Builders of mid-size robot arms need a compact, coaxial reduction for their joints, with almost no lost motion. They supply the housing, output bearing, seals, grease, motor and brake, and want only the gearing. We need a cup-type strain wave gear set for them, size 25, ratio 50, delivered as a set of loose parts.

We are a components maker and can pay for dies and tooling. We make no rolling bearings, own only standard cutters for external gear teeth, and cannot cut teeth once they are hardened. This is a middle-priced product: precision sells it, but cost counts in every part. It runs indoors in a sealed, greased joint, starting and reversing all day.

| Need | Target or limit |
|---|---|
| Volume | 10,000 sets a year |
| Ratio | 50:1 |
| Output torque | 39 N m rated, 98 N m repeated peak |
| Efficiency at rated torque | 75% |
| Input speed | 3,000 rpm mean, 5,000 rpm maximum |
| Life at rated torque and mean speed | 5,000 h |
| Lost motion at output | 1 arcminute at most |
| Motor shaft off centre | up to 0.2 mm |
| Length from output face | 42 mm at most |
| Mass | 0.5 kg at most |
| Housing | centring by an 85 H7 bore with a 68 mm recess, or by a 67 H7 register, either 3.5 mm deep; twelve M4 screws and two 4 mm dowels on a 75 mm circle; 66 mm clear bore beyond |
| Output face to housing's mounting face | 24 mm |
| Output shaft | 20 mm spigot; eight M6 screws on a 30 mm circle; two 4 mm dowels on a 34 mm circle |
| Motor shaft | 11 mm, 4 x 4 mm key |

---

**What the torque and the hours ask**

At 75% efficiency the motor gives 39 / 50 / 0.75 = 1.04 N m at rated load and 98 / 50 / 0.75 = 2.6 N m at the peak. The teeth work near a radius of 32.25 mm, so the peak puts 98 / 0.03225 = 3,040 N along the mesh.

The cup is bent twice in each input turn. Over the life that is 5,000 x 60 x 3,000 x 2 = 1.8 thousand million bends. The cup must therefore stay below its endurance limit, and this governs the design more than static strength does.

**Bending the cup without burning the power**

An oval plug sliding in the cup would be cheapest. At 3,000 rpm its 61 mm surface runs at 9.6 m/s. With flanks at 25 degrees, rated torque presses it with about 39 / 0.03225 x tan 25 = 564 N. Even at a friction of 0.05 that loses 270 W, out of 327 W of input. It has to roll.

I use a thin ball bearing pressed on an oval cam. We make no bearings, so it is a catalogue F25: 45.212 x 61.341 x 9.015 mm, with 23 balls and a polyamide cage. The cam's seat is 0.015 mm tight, which stretches the inner race by 0.015 / 45.2 x 206,000 = 68 MPa and leaves 0.008 mm of play across a ball. The cam rises 0.508 mm so that 0.5 mm reaches the cup.

**Teeth from a standard hob**

A ratio of 50 with two lobes needs 100 teeth on the cup and 102 on the ring. A special tooth form would need its own hob, so I take a standard one of module 0.6 and 14.5 degrees and shift the profile by 3.4 modules. The cup's flanks then lean near 25 degrees, and with a 0.5 mm wave each tooth travels along its own flank. The ring is broached to the envelope of that motion, so its special shape sits in a tool that we must buy anyway. I expect about 15 teeth on each lobe to lie within 0.01 mm of contact.

Tip diameters are 64.5 mm on the cup and 63.9 mm on the ring. Over the balls the teeth stand 0.8 mm deep on the long axis and clear by 0.2 mm on the short one.

The alternative is a cup that slides into the ring while round, with the wave generator put in last. Its teeth could then engage by no more than the wave itself, 0.5 mm over the balls. I keep 0.8 mm and accept a stricter fitting order.

The bent cup is a cone. From the diaphragm to the balls is 24.2 mm, so the wave changes by 0.5 / 24.2 x 10 = 0.2 mm along the 10 mm of teeth behind the mouth bevel. The flanks are eased by 0.3 degrees from the balls to the mouth, and the tips fall by 0.15 mm towards the inner end.

**A cup that is thin where it bends**

The plain wall is 0.35 mm. Peak torque shears it by 98,000 / (2π x 30.86² x 0.35) = 47 MPa. The diaphragm tapers from 0.55 mm at the 40 mm boss to 0.35 mm further out. Where the boss's fillet ends, the shear is 98,000 / (2π x 20.8² x 0.52) = 69 MPa; an even 0.35 mm would make it 103 MPa.

Under the teeth the rim is 0.61 mm. Bending it by 0.5 mm gives 206,000 x 0.305 x 3 x 0.5 / 31² = 98 MPa before the notch of the tooth roots and the tooth load. I estimate up to 860 MPa in the roots at peak torque, too much for plain tempered steel. The cup is therefore 42CrMo4 at 43 HRC with a shot-peened tooth band. Peening is bought outside.

Turning the cup from bar would waste most of 0.9 kg of steel for each piece, so it is forged as a thick cup. It is turned and hobbed at twice its wall, because the finished wall would give under the cutter. It is then hardened, peened and ground thin inside and out.

**Pairing cups and rings**

The teeth are not cut again after hardening, and I expect the cup's growth to vary by about 0.05%, or 0.033 mm on 66 mm. That would spoil the mesh. Cups and rings are measured over pins and paired in five classes of 0.01 mm, which keeps a flank within 0.002 mm tight or slack.

**The ring in the housing**

The ring is ductile iron, sand cast, turned, ground on its pilots and broached right through. Steel would cost more to shape, and the load is shared by many teeth. It has both an 85 mm rim and a 67 mm collar, so either housing centres it. The collar is only 0.57 mm thick over the tooth roots.

Twelve M4 screws at about 4 kN hold 12 x 4,000 x 0.15 x 0.0375 = 270 N m by friction. On the cup, eight M6 at 9 kN hold 8 x 9,000 x 0.15 x 0.015 = 162 N m. Both exceed 98 N m without the dowels. Two M4 threads jack the ring out.

**A motor shaft that misses the centre**

With a rigid hub, a shaft 0.2 mm off centre would use up the gap between the cup's tips and the ring's roots, which is 0.18 mm over the balls and 0.10 mm near the mouth. An Oldham coupling lets the cam centre itself in the mesh. Hub and cam may lie 0.3 mm apart.

At peak torque each lug carries 2.6 / (2 x 0.0151) = 86 N, about 8 MPa on its flank. The slider is pressed and sintered, which suits its two-faced shape at this volume, and its lugs are ground to leave 0.02 mm of play. That is 2 x 0.02 / 17.5 / 50 rad, or 9 arcseconds at the output.

The hub is C45, turned from bar. The cam is tempered 42CrMo4, with its oval ground after milling. A stamped brass washer and a bought DIN 471 ring hold the stack together, and a stamped steel disc behind the bearing keeps the cage in.

**Fitting and service**

The bearing is pressed on the cam over the cage stop. Slider, cam, washer and snap ring then go on the hub.

The joint builder bolts the cup to its shaft first, because the wave generator will cover the screws. The wave generator is then turned into the round mouth on a keyed arbor with a depth stop. The mouth's lead-in and the race's corner catch the oval from 0.4 mm off centre. Last, the oval cup enters the ring with the output held and the input turning slowly until the teeth find their gaps.

There are no electrical parts. The motor shaft fills the hub, so cables pass outside the gear.

**Verdict on each target**

- Volume of 10,000: not shown. Dies, broach and bought bearing suit it, but the machine hours for hobbing and grinding and the bearing maker's deliveries are still to be worked out.
- Ratio: met, 100 / 2 = 50.
- Torque of 39 and 98 N m: missed so far, because the cup's tooth roots lack margin at the peak. The screws hold, and the shear in wall and diaphragm is low; fatigue of the whole cup, with its bending, and of the ring's tooth roots is to be tested. With an assumed 600 MPa of compression from peening, I estimate 0.9 of the fatigue limit in the cup's tooth roots at the peak, a thin margin. That is a factor of 1 / 0.9 = 1.1, and if the cup breaks, a brake on the motor no longer holds the arm and it can fall. Before release the cup must get rounder roots, for which we must buy a special hob after all, with the ring's flanks to suit, and cleaner steel if that falls short, until fatigue tests show the factor of about 1.5 that is usual where a break can drop a load. The peak may then use only 1 / 1.5 = 0.67 of the fatigue limit, about a quarter less than now. Still to be worked out are the hob's corner radius, the flank that it leaves on the cup, and the ring's envelope and broach to match. None of these changes is in the model yet, which still has the standard hob's roots.
- Efficiency, speeds and life: to be tested.
- Lost motion: to be tested, new and after running in. The loosest pairing gives 2 x 0.002 / cos 25 / 32.25 rad = 0.47 arcminute and the coupling 0.16, about 0.6 in all; any play of the motor's key comes on top.
- Shaft offset: met, 0.3 mm against 0.2 mm.
- Length: met, 37 mm of the 42 mm allowed.
- Mass: met, 0.42 kg; the limit is 0.5 kg.
- Housing, output and motor faces: met with the 85 mm bore; with the 67 mm register only if its edge gets the chamfer named below. Both pilots are h6, the collar stands 3 mm into the 3.5 mm depth, and the mounting face lies at 24 mm. Screws and dowels are on the circles asked for, and the bores are 20 H7 and 11 H7, the latter with a 4 mm keyway. Beyond the register the oval cup is at most 64.95 mm across in the 66 mm bore.
- Cost: not costed.

Several burdens fall on the joint builder, who has yet to agree to them. The set has no axial stop, so the arbor must place the wave generator within 0.2 mm, and the motor shaft must then hold it there. A key alone cannot do that, and the hub has no clamp or set screw yet: before release it needs one that can be reached, or the builder must be asked for a screw into the shaft's end, reached through a hollow output shaft. A 67 mm register needs a 0.5 mm chamfer at its edge to clear the collar's 0.4 mm corner radius. An output flange over 63 mm will not pass the ring, which must then go on last over the cup's mouth. New teeth bear on their tips under load, so the set needs running in and fresh grease. No torque above 98 N m is claimed, and 98 N m itself only once the cup's tooth roots have their margin; the drive must limit it.

design.py (build123d, millimetres) builds the pieces and their assembly, and ends with product, the parts list, where each made piece names the folder of its shop programs. Its other words: bodies: what moves as one, the first standing still; joins: how the copies of a body hold; joints: a tree, each at 0 in the pose drawn; after: joints that move first; holds_by: the pair that keeps a setting, or hand, or load; flexible: thin and springy; couples: gears, screws, belts and cables; followers: pushed along until they touch; order: each copy with the way it comes from, and how far; show: about six seconds of the product at work; stands: false if it is held, hung or bolted down; mounted: what a wall, door or bench holds; hosted: borne by the machine named in part_of; planet: wheels on a carrier; bends: pressed aside as the other moves; part_of: the larger machine; yearly: how many are made in a year; spec: the ratings, loads, sizes and flows of such a product; drives: what moves each axis.

FILE: design.py
"""Cup-type strain wave gear, component set, size 25, ratio 50:1."""
from math import atan2, cos, degrees, hypot, pi, radians, sin, tan

from build123d import *


# Every piece has the gear's centre line as its z axis, +z toward the motor.

# Gearing: the cup falls back two teeth for each turn of the cam
CUP_TEETH, RING_TEETH = 100, 102
RATIO = CUP_TEETH / (RING_TEETH - CUP_TEETH)
CUP_WAVE = 0.5  # over the balls the cup stands out this far on the long axis, and falls in as far on the short one
CUP_TIP_D, RING_TIP_D = 64.5, 63.9  # the teeth stand 0.8 deep in each other on the long axis, and 0.2 clear on the short one; the cup enters the ring only when it is oval
TOOTH_BEVEL = 2  # length of the lead-in at the teeth's ends
# With this wave a tooth travels along its own flank: on each lobe about 15 teeth, from the long axis to 55 degrees off it, lie within 0.01 of the ring's
# The cup cones, and the contact passes from the mouth's end of the teeth, near the long axis, to their inner end further round

# The cup's teeth are straight, with a concave foot and a convex head
MODULE, PRESSURE_ANGLE, CUP_SHIFT = 0.6, 14.5, 3.4
DEDENDUM, HOB_CORNER, HOB_SIDE = 1.25 * MODULE, 0.2 * MODULE, 0.5 * MODULE  # the hob's rounded corner leaves the foot, and this much of its straight side the head
CUP_ROOT_D = MODULE * (CUP_TEETH + 2 * CUP_SHIFT) - 2 * DEDENDUM
MOUTH_RELIEF = 0.3  # degree off each flank, only from the balls to the mouth, where the bent wall flares
TIP_TAPER = 0.15  # the tips fall this far from the balls to the inner end, and the flanks stay full there

# The ring's flank is the envelope of the cup's: a convex arc and its tangent, between a round root and a rounded tip
RING_GAP, RING_GAP_D = 0.66, 65  # the gap's width where arc and tangent meet; it leaves no backlash
RING_FLANK_ANGLE, RING_ARC_R, RING_ROOT_R, RING_TIP_R = 25, 2, 0.2, 0.2

# Each finished cup and ring is measured with pins over the balls' plane, and only those of one class make a set
CUP_PIN_D, RING_PIN_D, SIZE_CLASSES, CLASS_WIDTH = 1.5, 1, 5, 0.01  # within a class a flank is 0.002 tight or slack at most

# Circular spline
RING_D, RING_WIDTH = 85, 10  # h6 pilot
COLLAR_D, COLLAR_HEIGHT = 67, 3  # h6 pilot
RING_BEVEL_D = 66.4
RING_BORE = RING_TIP_D - 0.1  # before the teeth are cut, tips and all
COLLAR_BEVEL_D = 66
RING_PCD, RING_BOLTS, RING_BOLT_D = 75, 12, 4.5  # ISO 273 clearance for ISO 4762 M4
RING_JACK_D, RING_JACK_PITCH, RING_JACK_ANGLE = 4, 0.7, 135  # two M4 jacking threads
DOWEL_D, RING_DOWEL_ANGLE = 4, 45  # two H7 holes for ISO 8734 pins

# Flexible ball bearing F25, catalogue sizes while round
BEARING_BORE, BEARING_D, BEARING_WIDTH = 45.212, 61.341, 9.015
BALLS, BALL_D = 23, 5.5
BALL_PCD = (BEARING_BORE + BEARING_D) / 2
RACE_WALL, GROOVE_R, RACE_CHAMFER = 1.6, 2.85, 0.5
BEARING_CLEARANCE = 0.03  # across the diameter as it is bought, group C3
CAM_PRESS = 0.015  # the middle of a k5 seat in the bearing's bore
TRACK_GROWTH = CAM_PRESS * BEARING_BORE / (BALL_PCD - BALL_D)
INNER_TRACK_D = BALL_PCD - BALL_D - BEARING_CLEARANCE / 2 + TRACK_GROWTH
OUTER_TRACK_D = BALL_PCD + BALL_D + BEARING_CLEARANCE / 2
BEARING_PLAY = (OUTER_TRACK_D - INNER_TRACK_D) / 2 - BALL_D  # what is left across one ball once it is pressed on

# Flexspline
CUP_HARDNESS = 43  # HRC
PEEN_SHOT_D, PEEN_ALMEN, PEEN_COVERAGE = 0.1, 0.15, 200  # the tooth band is shot peened after tempering, down into the roots: steel shot, mm on strip N, per cent
CUP_FIT, CUP_WALL = 0.02, 0.35  # slip fit on the outer race, which twists on its balls to the cup's cone, and the plain wall
CUP_LENGTH, CUP_BORE, CUP_CORNER = 33, BEARING_D + CUP_FIT, 1
BAND_WIDTH, BAND_RAMP, MOUTH_D = 12, 3, 62.8
MOUTH_LEAD, MOUTH_LEAD_LENGTH = 0.4, 1.1  # with the race's chamfer it takes the oval into a round mouth from 0.4 off centre, which is more than the cam floats
BOSS_BORE = 20  # H7 pilot
BOSS_D, BOSS_HEIGHT = 40, 3
DIAPHRAGM_ROOT, DIAPHRAGM_THIN_D, BOSS_FILLET = 0.55, 52, 0.8  # it tapers from its root to the wall's thickness
BOSS_PCD, BOSS_BOLTS, BOSS_BOLT_D = 30, 8, 6.6  # ISO 273 clearance for ISO 4762 M6
BOSS_DOWEL_PCD, BOSS_DOWEL_ANGLE = 34, 22.5

# Cam
WAVE = CUP_WAVE + BEARING_PLAY  # its own rise, which also takes up the bearing's play; the coned cup bears on both edges of the race, and loses nothing to its fit
SEAT_D = BEARING_BORE + CAM_PRESS
CAM_LEAD = 0.5  # with the race's chamfer it lets the round bearing on to the oval
CAM_WIDTH, CAM_SEAT, SHOULDER_D = 11, 10, 49
RECESS_D, RECESS_DEPTH = 42, 3  # takes the slider
CAM_PCD, CAM_HOLES, CAM_HOLE_D = 38, 4, 2.5
PULLER_D, PULLER_PITCH, PULLER_ANGLE = 3, 0.5, 45  # two M3 threads for a puller

# Cage, about the plane of the balls
CAGE_THICKNESS, CAGE_BACK, CAGE_FINGER, CAGE_DRAFT = 3.3, 4.3, 3, 0.5
POCKET_D, POCKET_MOUTH = 5.6, 4.9
POCKET_STROKE = 2 * WAVE  # the balls ride in and out
POCKET_SWING = 0.6  # room along the track: they also run half the wave ahead of their pockets, and as far behind
STOP_D, STOP_THICKNESS, STOP_PLAY = 54, 0.5, 0.2  # disc that keeps the cage in

# Oldham coupling
FLOAT = 0.3  # each way
SLIDER_D, SLIDER_THICKNESS, LUG_HEIGHT, LUG_RELIEF = 36, 4, 2.5, 0.5
SLOT_WIDTH, SLOT_CORNER, LUG_PLAY, END_PLAY = 8, 2.5, 0.02, 0.08  # each pair of lugs is ground to the class of its measured slots; the play is 10 seconds of arc at the output
LUG_WIDTH = SLOT_WIDTH - LUG_PLAY
CAM_SLOT_ANGLE, CAM_SLOT_END, CAM_SLOT_DEPTH = 135, 20.5, 3
HUB_SLOT_END, HUB_SLOT_UNDERCUT = 9.5, 0.2

# Hub
HUB_D, HUB_LENGTH, HUB_PROUD, HUB_CHAMFER = 26, 20.2, 5, 0.5
FLANGE_D = SLIDER_D
NECK_D, NECK_WIDTH = 25.4, 1  # undercut at the flange, so that the slider has all its float
SHAFT_D, KEY_WIDTH, KEY_OVER, KEY_ANGLE = 11, 4, 12.8, 25  # H7 bore with a DIN 6885 keyway for a 4 x 4 key
FLOAT_BORE = HUB_D + 2 * FLOAT
WASHER_D, WASHER_BORE, WASHER_THICKNESS = 34, 26.2, 1

# Snap ring DIN 471 26 x 1.2 and its groove
CLIP_GROOVE_D, CLIP_GROOVE_WIDTH, CLIP_THICKNESS = 24.9, 1.3, 1.2
CLIP_BACK, CLIP_NECK, CLIP_LUG = 3.1, 1.5, 4.4  # radial widths
CLIP_GAP, CLIP_EYE_D, CLIP_EYE_PCD, CLIP_EYE_ANGLE = 4.2, 2, 29.6, 16

EDGE, HOLE_EDGE, TOOL_NOSE = 0.3, 0.2, 0.4  # chamfers, and the radius in turned corners

# The wave generator's stack, from the cam's face
BALL_PLANE = STOP_THICKNESS + BEARING_WIDTH / 2 - CAM_SEAT
RECESS_FLOOR = RECESS_DEPTH - CAM_WIDTH
SLIDER_MIDDLE = RECESS_FLOOR - END_PLAY - SLIDER_THICKNESS / 2
FLANGE_FACE = RECESS_FLOOR - SLIDER_THICKNESS - 2 * END_PLAY
HUB_BACK = HUB_PROUD - HUB_LENGTH
CLIP_SEAT = END_PLAY + WASHER_THICKNESS
CLIP_GROOVE_TOP = CLIP_SEAT + CLIP_THICKNESS + END_PLAY

# The set at work, from the output face
MOUNTING_FACE, SET_LENGTH = 24, 37
BALL_LEVEL = round(SET_LENGTH - HUB_PROUD + BALL_PLANE)

CUP_OUT, WAVE_OUT = 83, 117
WAVE_TO_CUP = WAVE_OUT - CUP_OUT  # the wave generator's way to its seat in the cup
RING_TURN, CAM_TURN, CAGE_TURN, CLIP_TURN = 5, 109, 99, 43
CUP_INDEX = 22  # teeth by which the cup is set back; its teeth meet the ring's gaps on the cam's long axis


def polar(radius, angle):
    return radius * cos(radians(angle)), radius * sin(radians(angle))


def oval_point(d, normal):
    """The wave's shape for a circle of diameter d, which keeps its length: the point whose normal stands at an angle to the long axis, x."""
    out, back = polar(WAVE, 2 * normal)
    return Vector(d / 2 + out, -2 * back).rotate(Axis.Z, normal)


def oval_place(d, angle):
    """Where the point of the circle at an angle comes to lie on the oval."""
    normal = angle
    for _ in range(4):
        normal = angle + degrees(3 * WAVE / d) * sin(radians(2 * normal))
    return oval_point(d, normal)


def oval_line(d):
    with BuildLine() as line:
        Spline(*(oval_point(d, normal) for normal in range(0, 360, 5)), periodic=True)
    return line.wire()


def oval(d):
    line = oval_line(d)
    with BuildSketch() as outline:
        make_face(line.edges())
    return outline.sketch


def cup_flank(relief=0):
    """Foot and head of the cup's flank, as points (radius, angle from the gap's middle)."""
    rolling, slant = MODULE * CUP_TEETH / 2, radians(PRESSURE_ANGLE)
    centre_x = pi * MODULE / 4 - (DEDENDUM - HOB_CORNER) * tan(slant) - HOB_CORNER / cos(slant) + relief
    centre_y = CUP_ROOT_D / 2 + HOB_CORNER - rolling

    def cut_by(x, y, lean):
        return hypot(y * lean, rolling + y), degrees((x + y * lean) / rolling - atan2(y * lean, rolling + y))

    leans = [(k / 12) ** 1.5 / tan(slant) for k in range(13)]
    on_corner = [(centre_x + HOB_CORNER * lean / hypot(1, lean), centre_y - HOB_CORNER / hypot(1, lean), lean) for lean in leans]
    x, y, lean = on_corner[-1]
    return [cut_by(*point) for point in on_corner], [cut_by(x + up / lean, y + up, lean) for up in (0, HOB_SIDE / 2, HOB_SIDE)]


def cup_gap(z):
    """The section, at a height, of the gap that follows the cup's tooth on +x."""
    foot, head = cup_flank(max(z - BALL_LEVEL, 0) * tan(radians(MOUTH_RELIEF)))
    with BuildSketch() as gap:
        with BuildLine():
            for way in (1, -1):
                Spline(*(polar(r, way * a) for r, a in foot))
                ThreePointArc(*(polar(r, way * a) for r, a in head))
            for r, a in (foot[0], head[-1]):
                CenterArc((0, 0), r, -a, 2 * a)
        make_face()
    return Location((0, 0, z), (0, 0, 180 / CUP_TEETH)) * gap.sketch


def ring_bore():
    """The ring's toothed bore, with a gap on +x."""
    meet = Vector(RING_GAP_D / 2, RING_GAP / 2)
    apex = (meet.X + meet.Y / tan(radians(RING_FLANK_ANGLE)), 0)
    with BuildSketch() as one_gap:
        with BuildLine():
            Line(apex, meet)
            arc = CenterArc(meet + Vector(polar(RING_ARC_R, 90 - RING_FLANK_ANGLE)), RING_ARC_R, 270 - RING_FLANK_ANGLE, -RING_FLANK_ANGLE)
            Line(arc @ 1, ((arc @ 1).X, 0))
            mirror(about=Plane.XZ)
        make_face()
        Circle(RING_TIP_D / 2)
        fillet(one_gap.vertices().sort_by(Axis.X)[:2], RING_TIP_R)
        fillet(corner(one_gap, *apex), RING_ROOT_R)
    tips, *flanks = one_gap.edges().sort_by(SortBy.LENGTH, reverse=True)
    half = 180 - degrees(tips.length / RING_TIP_D)
    with BuildSketch() as bore:
        with BuildLine() as line:
            add(flanks)
            CenterArc((0, 0), RING_TIP_D / 2, half, 360 / RING_TEETH - 2 * half)
        make_face([place * edge for place in PolarLocations(0, RING_TEETH) for edge in line.edges()])
    return bore.sketch


def corner(sketch, x, y):
    return sketch.vertices().sort_by_distance((x, y, 0))[0]


def chamfered_hole(d, top, bottom, both=True):
    """A through hole with its upper mouth or both mouths chamfered, as a solid."""
    with BuildPart() as hole:
        with BuildSketch(Plane.XZ):
            lower = [(d / 2 + HOLE_EDGE, bottom), (d / 2, bottom + HOLE_EDGE)] if both else [(d / 2, bottom)]
            Polygon((0, bottom), *lower, (d / 2, top - HOLE_EDGE), (d / 2 + HOLE_EDGE, top), (0, top), align=None)
        revolve(axis=Axis.Z)
    return hole.part


def make_circular_spline():
    """Marked face on z = 0."""
    back = -RING_WIDTH - COLLAR_HEIGHT
    bore = ring_bore()
    holes = [(chamfered_hole(d, 0, -RING_WIDTH), count, angle) for d, count, angle in ((RING_BOLT_D, RING_BOLTS, 0), (RING_JACK_D, 2, RING_JACK_ANGLE), (DOWEL_D, 2, RING_DOWEL_ANGLE))]
    with BuildPart() as ring:
        with BuildSketch(Plane.XZ) as section:
            Polygon((RING_BEVEL_D / 2, 0), (RING_BORE / 2, -TOOTH_BEVEL), (RING_BORE / 2, back + TOOTH_BEVEL), (COLLAR_BEVEL_D / 2, back), (COLLAR_D / 2, back),
                    (COLLAR_D / 2, -RING_WIDTH), (RING_D / 2, -RING_WIDTH), (RING_D / 2, 0), align=None)
            chamfer(section.vertices().group_by(Axis.X)[-1], EDGE)
            chamfer(corner(section, COLLAR_D / 2, back), HOLE_EDGE)
            fillet(corner(section, COLLAR_D / 2, -RING_WIDTH), TOOL_NOSE)
        revolve(axis=Axis.Z)
        for hole, count, angle in holes:
            with PolarLocations(RING_PCD / 2, count, angle):
                add(hole, mode=Mode.SUBTRACT)
        extrude(bore, amount=-back, dir=(0, 0, -1), mode=Mode.SUBTRACT)
    return ring.part


def make_flexspline():
    """Output face on z = 0. Round, as it is while the wave generator is out."""
    bore, wall, band = CUP_BORE / 2, CUP_BORE / 2 + CUP_WALL, CUP_LENGTH - BAND_WIDTH
    sections = [cup_gap(z) for z in (band - BAND_RAMP, BALL_LEVEL, CUP_LENGTH + EDGE)]
    with BuildPart() as gap:
        loft(sections, ruled=True)
    holes = [(chamfered_hole(d, BOSS_HEIGHT, 0), pcd, count, angle) for d, pcd, count, angle in ((BOSS_BOLT_D, BOSS_PCD, BOSS_BOLTS, 0), (DOWEL_D, BOSS_DOWEL_PCD, 2, BOSS_DOWEL_ANGLE))]
    with BuildPart() as cup:
        with BuildSketch(Plane.XZ) as section:
            Polygon((BOSS_BORE / 2, 0), (BOSS_D / 2, 0), (BOSS_D / 2, BOSS_HEIGHT - DIAPHRAGM_ROOT), (DIAPHRAGM_THIN_D / 2, BOSS_HEIGHT - CUP_WALL), (wall, BOSS_HEIGHT - CUP_WALL),
                    (wall, band - BAND_RAMP), (CUP_TIP_D / 2 - TIP_TAPER, band), (CUP_TIP_D / 2, BALL_LEVEL), (CUP_TIP_D / 2, CUP_LENGTH - TOOTH_BEVEL), (MOUTH_D / 2, CUP_LENGTH),
                    (bore + MOUTH_LEAD, CUP_LENGTH), (bore, CUP_LENGTH - MOUTH_LEAD_LENGTH), (bore, BOSS_HEIGHT), (BOSS_BORE / 2, BOSS_HEIGHT), align=None)
            fillet(corner(section, BOSS_D / 2, BOSS_HEIGHT - DIAPHRAGM_ROOT), BOSS_FILLET)
            fillet(corner(section, wall, BOSS_HEIGHT - CUP_WALL), CUP_CORNER + CUP_WALL)
            fillet(corner(section, bore, BOSS_HEIGHT), CUP_CORNER)
            chamfer([corner(section, BOSS_D / 2, 0), *section.vertices().group_by(Axis.X)[0]], EDGE)
        revolve(axis=Axis.Z)
        for hole, pcd, count, angle in holes:
            with PolarLocations(pcd / 2, count, angle):
                add(hole, mode=Mode.SUBTRACT)
        with PolarLocations(0, CUP_TEETH):
            add(gap.part, mode=Mode.SUBTRACT)
    return cup.part


def race_section(seat_d, track_d):
    """Half section of a race about the plane of the balls; x is the radius while it is round."""
    way = 1 if track_d > seat_d else -1
    with BuildSketch() as section:
        with Locations((seat_d / 2 + way * RACE_WALL / 2, 0)):
            Rectangle(RACE_WALL, BEARING_WIDTH)
        chamfer(section.vertices().group_by(Axis.X)[0 if way > 0 else -1], RACE_CHAMFER)
        with Locations((track_d / 2 + way * GROOVE_R, 0)):
            Circle(GROOVE_R, mode=Mode.SUBTRACT)
    return section.sketch


def sprung_race(seat_d, track_d):
    """A race as the cam bends it."""
    section, line = race_section(seat_d, track_d), oval_line(seat_d)
    with BuildPart() as race:
        sweep(Plane.XZ * Pos(WAVE, 0) * section, line, is_frenet=True)
    return race.part


def make_inner_race():
    return sprung_race(BEARING_BORE, INNER_TRACK_D)


def make_outer_race():
    return sprung_race(BEARING_D, OUTER_TRACK_D)


def make_ball():
    with BuildPart() as ball:
        Sphere(BALL_D / 2)
    return ball.part


def make_cage():
    """Crown cage. It stays round; the balls ride in and out and to and fro in its pockets, behind lips that snap over them."""
    inner, outer = (BALL_PCD - CAGE_THICKNESS) / 2, (BALL_PCD + CAGE_THICKNESS) / 2
    draft = (CAGE_BACK + CAGE_FINGER) * tan(radians(CAGE_DRAFT))
    with BuildPart() as pocket:
        Box(POCKET_D + POCKET_STROKE, POCKET_D + POCKET_SWING, POCKET_D)
        fillet(pocket.edges(), BALL_D / 2)
        with BuildSketch():
            SlotCenterToCenter(POCKET_STROKE, POCKET_MOUTH)
        extrude(amount=CAGE_FINGER, taper=-CAGE_DRAFT)
    with BuildPart() as cage:
        with BuildSketch(Plane.XZ):
            Polygon((inner, -CAGE_BACK), (outer, -CAGE_BACK), (outer - draft, CAGE_FINGER), (inner + draft, CAGE_FINGER), align=None)
        revolve(axis=Axis.Z)
        with PolarLocations(BALL_PCD / 2, BALLS):
            add(pocket.part, mode=Mode.SUBTRACT)
    return cage.part


def make_cage_stop():
    bore = oval(SEAT_D + STOP_PLAY)
    with BuildPart() as stop:
        with BuildSketch():
            Circle(STOP_D / 2)
            add(bore, mode=Mode.SUBTRACT)
        extrude(amount=STOP_THICKNESS)
    return stop.part


def make_cam():
    """Marked face on z = 0, long axis along x."""
    seat = oval(SEAT_D)
    holes = [(chamfered_hole(d, 0, RECESS_FLOOR, both=False), count, angle) for d, count, angle in ((CAM_HOLE_D, CAM_HOLES, 0), (PULLER_D, 2, PULLER_ANGLE))]
    with BuildPart() as cam:
        extrude(seat, amount=-CAM_SEAT)
        chamfer(cam.edges().group_by(Axis.Z)[-1], CAM_LEAD)
        with BuildSketch(Plane.XY.offset(-CAM_WIDTH)):
            Circle(SHOULDER_D / 2)
        extrude(amount=CAM_WIDTH - CAM_SEAT)
        chamfer(cam.edges().group_by(Axis.Z)[0], EDGE)
        with BuildSketch(Plane.XZ) as room:
            Polygon((0, -CAM_WIDTH), (RECESS_D / 2 + EDGE, -CAM_WIDTH), (RECESS_D / 2, EDGE - CAM_WIDTH), (RECESS_D / 2, RECESS_FLOOR), (FLOAT_BORE / 2 + EDGE, RECESS_FLOOR),
                    (FLOAT_BORE / 2, RECESS_FLOOR + EDGE), (FLOAT_BORE / 2, -EDGE), (FLOAT_BORE / 2 + EDGE, 0), (0, 0), align=None)
            fillet(corner(room, RECESS_D / 2, RECESS_FLOOR), TOOL_NOSE)
        revolve(axis=Axis.Z, mode=Mode.SUBTRACT)
        with BuildSketch(Plane.XY.offset(RECESS_FLOOR)):
            RectangleRounded(2 * CAM_SLOT_END, SLOT_WIDTH, SLOT_CORNER, rotation=CAM_SLOT_ANGLE)
        extrude(amount=CAM_SLOT_DEPTH, mode=Mode.SUBTRACT)
        for hole, count, angle in holes:
            with PolarLocations(CAM_PCD / 2, count, angle):
                add(hole, mode=Mode.SUBTRACT)
    return cam.part


def lug_outline(angle):
    with BuildSketch() as lugs:
        Circle(SLIDER_D / 2)
        Circle(FLOAT_BORE / 2, mode=Mode.SUBTRACT)
        Rectangle(2 * SLIDER_D, LUG_WIDTH, rotation=angle, mode=Mode.INTERSECT)
    return lugs.sketch


def make_slider():
    """Oldham slider about its middle: the hub's lugs lie along x, the cam's along y."""
    hub_lugs, cam_lugs = lug_outline(0), lug_outline(90)
    with BuildPart() as slider:
        with BuildSketch():
            Circle(SLIDER_D / 2)
            Circle(FLOAT_BORE / 2, mode=Mode.SUBTRACT)
        extrude(amount=SLIDER_THICKNESS / 2, both=True)
        extrude(hub_lugs, amount=SLIDER_THICKNESS / 2 + LUG_HEIGHT, dir=(0, 0, -1))
        extrude(cam_lugs, amount=SLIDER_THICKNESS / 2 + LUG_HEIGHT, dir=(0, 0, 1))
        tips = slider.edges().filter_by(GeomType.LINE).group_by(Axis.Z)
        chamfer(tips[0] + tips[-1], EDGE)
        for plane, way in ((Plane.YZ, -1), (Plane.XZ, 1)):
            with BuildSketch(plane):
                with Locations((0, way * SLIDER_THICKNESS / 2)):
                    with GridLocations(LUG_WIDTH + 2 * LUG_RELIEF, 0, 2, 1):
                        Circle(LUG_RELIEF)
            extrude(amount=SLIDER_D / 2, both=True, mode=Mode.SUBTRACT)
    return slider.part


def make_hub():
    """z = 0 lies in the cam's face; the keyway points along x."""
    body, groove, groove_bottom = HUB_D / 2, CLIP_GROOVE_D / 2, CLIP_GROOVE_TOP - CLIP_GROOVE_WIDTH
    with BuildPart() as hub:
        with BuildSketch(Plane.XZ) as section:
            Polygon((SHAFT_D / 2, HUB_BACK), (FLANGE_D / 2, HUB_BACK), (FLANGE_D / 2, FLANGE_FACE), (NECK_D / 2, FLANGE_FACE), (NECK_D / 2, FLANGE_FACE + NECK_WIDTH), (body, FLANGE_FACE + NECK_WIDTH),
                    (body, groove_bottom), (groove, groove_bottom), (groove, CLIP_GROOVE_TOP), (body, CLIP_GROOVE_TOP), (body, HUB_PROUD), (SHAFT_D / 2, HUB_PROUD), align=None)
            chamfer([*section.vertices().group_by(Axis.X)[0], *section.vertices().group_by(Axis.X)[-1]], EDGE)
            chamfer(corner(section, body, HUB_PROUD), HUB_CHAMFER)
        revolve(axis=Axis.Z)
        with BuildSketch(Plane.XY.offset(HUB_BACK)):
            with PolarLocations(HUB_SLOT_END + FLANGE_D / 4, 2, -KEY_ANGLE):
                RectangleRounded(FLANGE_D / 2, SLOT_WIDTH, SLOT_CORNER)
        extrude(amount=FLANGE_FACE - HUB_BACK + HUB_SLOT_UNDERCUT, mode=Mode.SUBTRACT)
        with BuildSketch(Plane.XY.offset(HUB_BACK)):
            Rectangle(KEY_OVER - SHAFT_D / 2, KEY_WIDTH, align=(Align.MIN, Align.CENTER))
        extrude(amount=HUB_LENGTH, mode=Mode.SUBTRACT)
    return hub.part


def make_thrust_washer():
    with BuildPart() as washer:
        with BuildSketch():
            Circle(WASHER_D / 2)
            Circle(WASHER_BORE / 2, mode=Mode.SUBTRACT)
        extrude(amount=WASHER_THICKNESS)
    return washer.part


def make_snap_ring():
    """As it sits in its groove, the gap toward +x."""
    seat, lug_width = CLIP_GROOVE_D / 2, polar(CLIP_EYE_PCD / 2, CLIP_EYE_ANGLE)[1] + CLIP_LUG / 2
    with BuildSketch() as lugs:
        Circle(seat + CLIP_LUG)
        with Locations((seat, 0)):
            Rectangle(2 * CLIP_LUG, 2 * lug_width, mode=Mode.INTERSECT)
        fillet(lugs.vertices().group_by(Axis.X)[-1], CLIP_EYE_D)
    with BuildPart() as clip:
        with BuildSketch() as outline:
            with Locations(((CLIP_NECK - CLIP_BACK) / 2, 0)):
                Circle(seat + (CLIP_BACK + CLIP_NECK) / 2)
            add(lugs.sketch)
            fillet([corner(outline, seat, way * lug_width) for way in (1, -1)], CLIP_NECK)
            Circle(seat, mode=Mode.SUBTRACT)
            Rectangle(CLIP_EYE_PCD, CLIP_GAP, align=(Align.MIN, Align.CENTER), mode=Mode.SUBTRACT)
            with Locations(*(polar(CLIP_EYE_PCD / 2, way * CLIP_EYE_ANGLE) for way in (1, -1))):
                Circle(CLIP_EYE_D / 2, mode=Mode.SUBTRACT)
        extrude(amount=CLIP_THICKNESS)
    return clip.part


# Places: the centre line runs along y, and the motor's side is -y
RING_AT = Location((0, 0, RING_D / 2), (90, 0, 0))
CUP_AT = RING_AT * Pos(0, 0, CUP_OUT - MOUNTING_FACE - RING_WIDTH)
WAVE_AT = RING_AT * Pos(0, 0, WAVE_OUT + SET_LENGTH - HUB_PROUD - MOUNTING_FACE - RING_WIDTH)
CUP_TURN = CAM_TURN - ((CAM_TURN - RING_TURN) * RING_TEETH + 360 * CUP_INDEX) / CUP_TEETH
SLIDER_TURN = CAM_TURN + CAM_SLOT_ANGLE - 90
BALL_SPOTS = [oval_place(BALL_PCD, CAGE_TURN - CAM_TURN + k * 360 / BALLS) for k in range(BALLS)]  # evenly spaced along the oval
BALL_ANGLES = [CAM_TURN + degrees(atan2(spot.Y, spot.X)) for spot in BALL_SPOTS]
BALL_RADII = [spot.length for spot in BALL_SPOTS]
BALL_PLACES = [WAVE_AT * Rot(0, 0, angle) * Pos(radius, 0, BALL_PLANE) for radius, angle in zip(BALL_RADII, BALL_ANGLES)]


def on_wave(z, turn=0):
    return WAVE_AT * Location((0, 0, z), (0, 0, turn))


if __name__ == "__main__":
    ball = make_ball()
    assembly = Compound(children=[
        RING_AT * Rot(0, 0, RING_TURN) * make_circular_spline(),  # Circular spline-1
        CUP_AT * Rot(0, 0, CUP_TURN) * make_flexspline(),  # Flexspline-1
        on_wave(0, SLIDER_TURN + KEY_ANGLE) * make_hub(),  # Hub-1
        on_wave(SLIDER_MIDDLE, SLIDER_TURN) * make_slider(),  # Oldham slider-1
        on_wave(0, CAM_TURN) * make_cam(),  # Cam-1
        on_wave(-CAM_SEAT, CAM_TURN) * make_cage_stop(),  # Cage stop-1
        on_wave(BALL_PLANE, CAM_TURN) * make_inner_race(),  # Inner race-1
        on_wave(BALL_PLANE, CAM_TURN) * make_outer_race(),  # Outer race-1
        on_wave(BALL_PLANE, CAGE_TURN) * make_cage(),  # Cage-1
        *[place * ball for place in BALL_PLACES],  # Ball
        on_wave(END_PLAY) * make_thrust_washer(),  # Thrust washer-1
        on_wave(CLIP_SEAT, CLIP_TURN) * make_snap_ring(),  # Snap ring-1
    ])


def across(angle):
    """A direction square to the centre line."""
    x, z = polar(1, angle)
    return [x, 0, z]


INWARD, FRONT = [0, 1, 0], [0, -1, 0]
WAVE_CENTRE = list(on_wave(BALL_PLANE).position)
BALL_NAMES = [f"Ball-{k + 1}" for k in range(BALLS)]
BEARING = f"flexible ball bearing F25, {BEARING_BORE} x {BEARING_D} x {BEARING_WIDTH}, {BALLS} balls, clearance C3, corners {RACE_CHAMFER}, polyamide cage"
CAGE_RATE = -(1 + 1 / RATIO) * OUTER_TRACK_D / (2 * BALL_PCD)  # against the cam, for an outer race that creeps round with the cup
BALL_RATE = CAGE_RATE * INNER_TRACK_D / BALL_D  # against the cage
RATED_TORQUE, PEAK_TORQUE, EFFICIENCY = 39, 98, 0.75  # N m at the output

product = {
    "name": "Strain wave reducer, cup-type component set, size 25, ratio 50",
    "yearly": 10000,
    "part_of": "robot joint",
    "stands": False,
    "mounted": ["Circular spline-1"],
    "drives": [],  # it is sold without motor, brake, encoder or cable
    "pieces": {
        "Circular spline": {"folder": "circular_spline", "material": "ductile iron", "finish": "steel"},
        "Flexspline": {"folder": "flexspline", "material": "alloy steel 42CrMo4", "finish": "steel", "flexible": True},  # hobbed before it is hardened, then shot peened and ground
        "Hub": {"folder": "hub", "material": "steel C45", "finish": "steel"},
        "Oldham slider": {"folder": "oldham_slider", "material": "sintered steel", "finish": "steel"},
        "Cam": {"folder": "cam", "material": "alloy steel 42CrMo4", "finish": "steel"},
        "Cage stop": {"folder": "cage_stop", "material": "spring steel", "finish": "steel"},
        "Thrust washer": {"folder": "thrust_washer", "material": "brass C260", "finish": "brass"},
        "Inner race": {"bought": BEARING, "material": "bearing steel 100Cr6", "finish": "steel", "grams": 16},
        "Outer race": {"bought": BEARING, "material": "bearing steel 100Cr6", "finish": "steel", "grams": 20},
        "Ball": {"bought": BEARING, "material": "bearing steel 100Cr6", "finish": "steel", "grams": 0.7},
        "Cage": {"bought": BEARING, "material": "PA6", "finish": "white plastic", "grams": 2},
        "Snap ring": {"bought": "snap ring DIN 471 26 x 1.2", "material": "spring steel", "finish": "steel", "grams": 2, "flexible": True},
    },
    "bodies": {
        "ring": ["Circular spline-1"],
        "cup": ["Flexspline-1"],
        "cam": ["Cam-1", "Cage stop-1", "Inner race-1", "Outer race-1"],  # only the outer race's oval goes round with the cam; its steel creeps round with the cup
        "slider": ["Oldham slider-1"],
        "hub": ["Hub-1", "Thrust washer-1", "Snap ring-1"],
        "cage": ["Cage-1"],
        **{f"ball {k + 1}": [name] for k, name in enumerate(BALL_NAMES)},
    },
    "joins": [["Inner race-1", "Cam-1", "press"], ["Snap ring-1", "Hub-1", "snap"]],
    "joints": [
        # Cup and wave generator turn endlessly on the robot joint's output bearing and motor shaft, which also hold them lengthwise
        # The slides are only their way in when they are fitted; the set has no guide or stop of its own for them
        # The cup waits until the wave generator is seated in it; the rest of the wave generator's way is open only as the cup goes along
        {"name": "output", "type": "turn-slide", "on": "ring", "moves": "cup", "at": list(CUP_AT.position), "axis": INWARD, "range": {"slide": [0, CUP_OUT]}, "hosted": True,
         "after": {"input.slide": WAVE_TO_CUP}},
        {"name": "input", "type": "turn-slide", "on": "ring", "moves": "cam", "at": WAVE_CENTRE, "axis": INWARD, "range": {"slide": [0, WAVE_OUT]}, "hosted": True,
         "after": {"output.slide": CUP_OUT}},
        # The motor turns the hub, and the hub turns the cam through the slider; the tree runs the other way
        # The mesh centres the cam; the coupling lets the hub follow a motor shaft that runs off centre
        {"name": "slider float", "type": "slide", "on": "cam", "moves": "slider", "at": list(on_wave(RECESS_FLOOR).position), "axis": across(SLIDER_TURN + 90),
         "range": [-FLOAT, FLOAT], "holds_by": "load"},
        {"name": "hub float", "type": "slide", "on": "slider", "moves": "hub", "at": list(on_wave(FLANGE_FACE).position), "axis": across(SLIDER_TURN),
         "range": [-FLOAT, FLOAT], "holds_by": "load"},
        # Each ball rolls round the oval, and so rides in and out in its pocket; along the track it keeps its place there
        {"name": "cage", "type": "hinge", "on": "cam", "moves": "cage", "at": WAVE_CENTRE, "axis": INWARD},
        *[{"name": f"ball {k + 1}", "type": "turn-slide", "on": "cage", "moves": f"ball {k + 1}", "at": list(BALL_PLACES[k].position), "axis": across(BALL_ANGLES[k]), "about": INWARD,
           "range": {"slide": [BALL_PCD / 2 + way * (WAVE + BEARING_PLAY) - BALL_RADII[k] for way in (-1, 1)]}} for k in range(BALLS)],
    ],
    "couples": [
        # The outer race only presses the cup's teeth into the ring's, and those turn the cup back; this holds once all is home
        {"follows": "output.turn", "drive": "input.turn", "ratio": -1 / RATIO, "between": ["Flexspline-1", "Outer race-1"]},
        # Mean rates: the balls roll a little faster and slower round the oval, and push the cage along
        {"follows": "cage", "drive": "input.turn", "ratio": CAGE_RATE, "between": ["Ball-1", "Inner race-1"], "friction": True, "planet": True},
        *[{"follows": f"ball {k + 1}.turn", "drive": "input.turn", "ratio": BALL_RATE, "between": [name, "Inner race-1"], "friction": True, "planet": True} for k, name in enumerate(BALL_NAMES)],
    ],
    # It is the outer race, not a spring or their weight, that keeps the balls on the inner one
    "followers": [{"joint": f"ball {k + 1}.slide", "between": [name, "Inner race-1"], "toward": -1} for k, name in enumerate(BALL_NAMES)],
    "bends": [["Flexspline-1", "Circular spline-1"], ["Flexspline-1", "Outer race-1"]],
    "order": [
        {"group": "cam and bearing", "steps": [
            {"put": ["Cam-1"]},
            {"put": ["Cage stop-1"], "from": FRONT, "travel": 15},
            {"put": ["Inner race-1", "Outer race-1", "Cage-1", *BALL_NAMES], "from": FRONT, "travel": 15},  # it comes round, and the cam bends it as it is pressed on
        ]},
        {"group": "wave generator", "steps": [
            {"put": ["Hub-1"]},
            {"put": ["Oldham slider-1"], "from": FRONT, "travel": 25},
            {"put": ["@cam and bearing"], "from": FRONT, "travel": 25},
            {"put": ["Thrust washer-1"], "from": FRONT, "travel": 10},
            {"put": ["Snap ring-1"], "from": FRONT, "travel": 10},
        ]},
        # The cup is bolted to its output shaft while the boss lies open; the wave generator is then turned into it on a keyed arbor, whose stop sets the depth
        {"group": "oval cup", "steps": [
            {"put": ["Flexspline-1"]},
            {"put": ["@wave generator"], "from": FRONT, "travel": 30},
        ]},
        # Cup and ring are taken from one size class
        # The oval cup enters the ring last, with the output held and the input turning slowly until the teeth find their gaps on both lobes
        {"put": ["Circular spline-1"]},
        {"put": ["@oval cup"], "from": FRONT, "travel": 40},
    ],
    "show": [
        {"move": {"input.slide": WAVE_TO_CUP, "input.turn": 90}, "seconds": 1},
        {"move": {"input.slide": WAVE_OUT, "output.slide": CUP_OUT, "input.turn": 270}, "seconds": 1.5},
        {"move": {"input.turn": 1800}, "seconds": 3.5, "steady": True},
    ],
    "spec": {
        "grams": 420,  # the bare set, without housing or grease
        "size": [RING_D, None, RING_D],
        "mates": [["Circular spline-1", f"PCD {RING_PCD}"], ["Flexspline-1", f"PCD {BOSS_PCD}"]],
        "work": [{"drive": "input.turn", "by": "motor", "out": "output.turn", "travel": 360 / RATIO, "newtons": 1000 * RATED_TORQUE, "rated": 1000 * RATED_TORQUE / RATIO / EFFICIENCY}],  # the motor is the joint builder's; this is the least that it must give
        "loads": [{"joint": "output.turn", "newton_metres": PEAK_TORQUE}, {"joint": "input.turn", "newton_metres": PEAK_TORQUE / RATIO / EFFICIENCY}],
    },
}
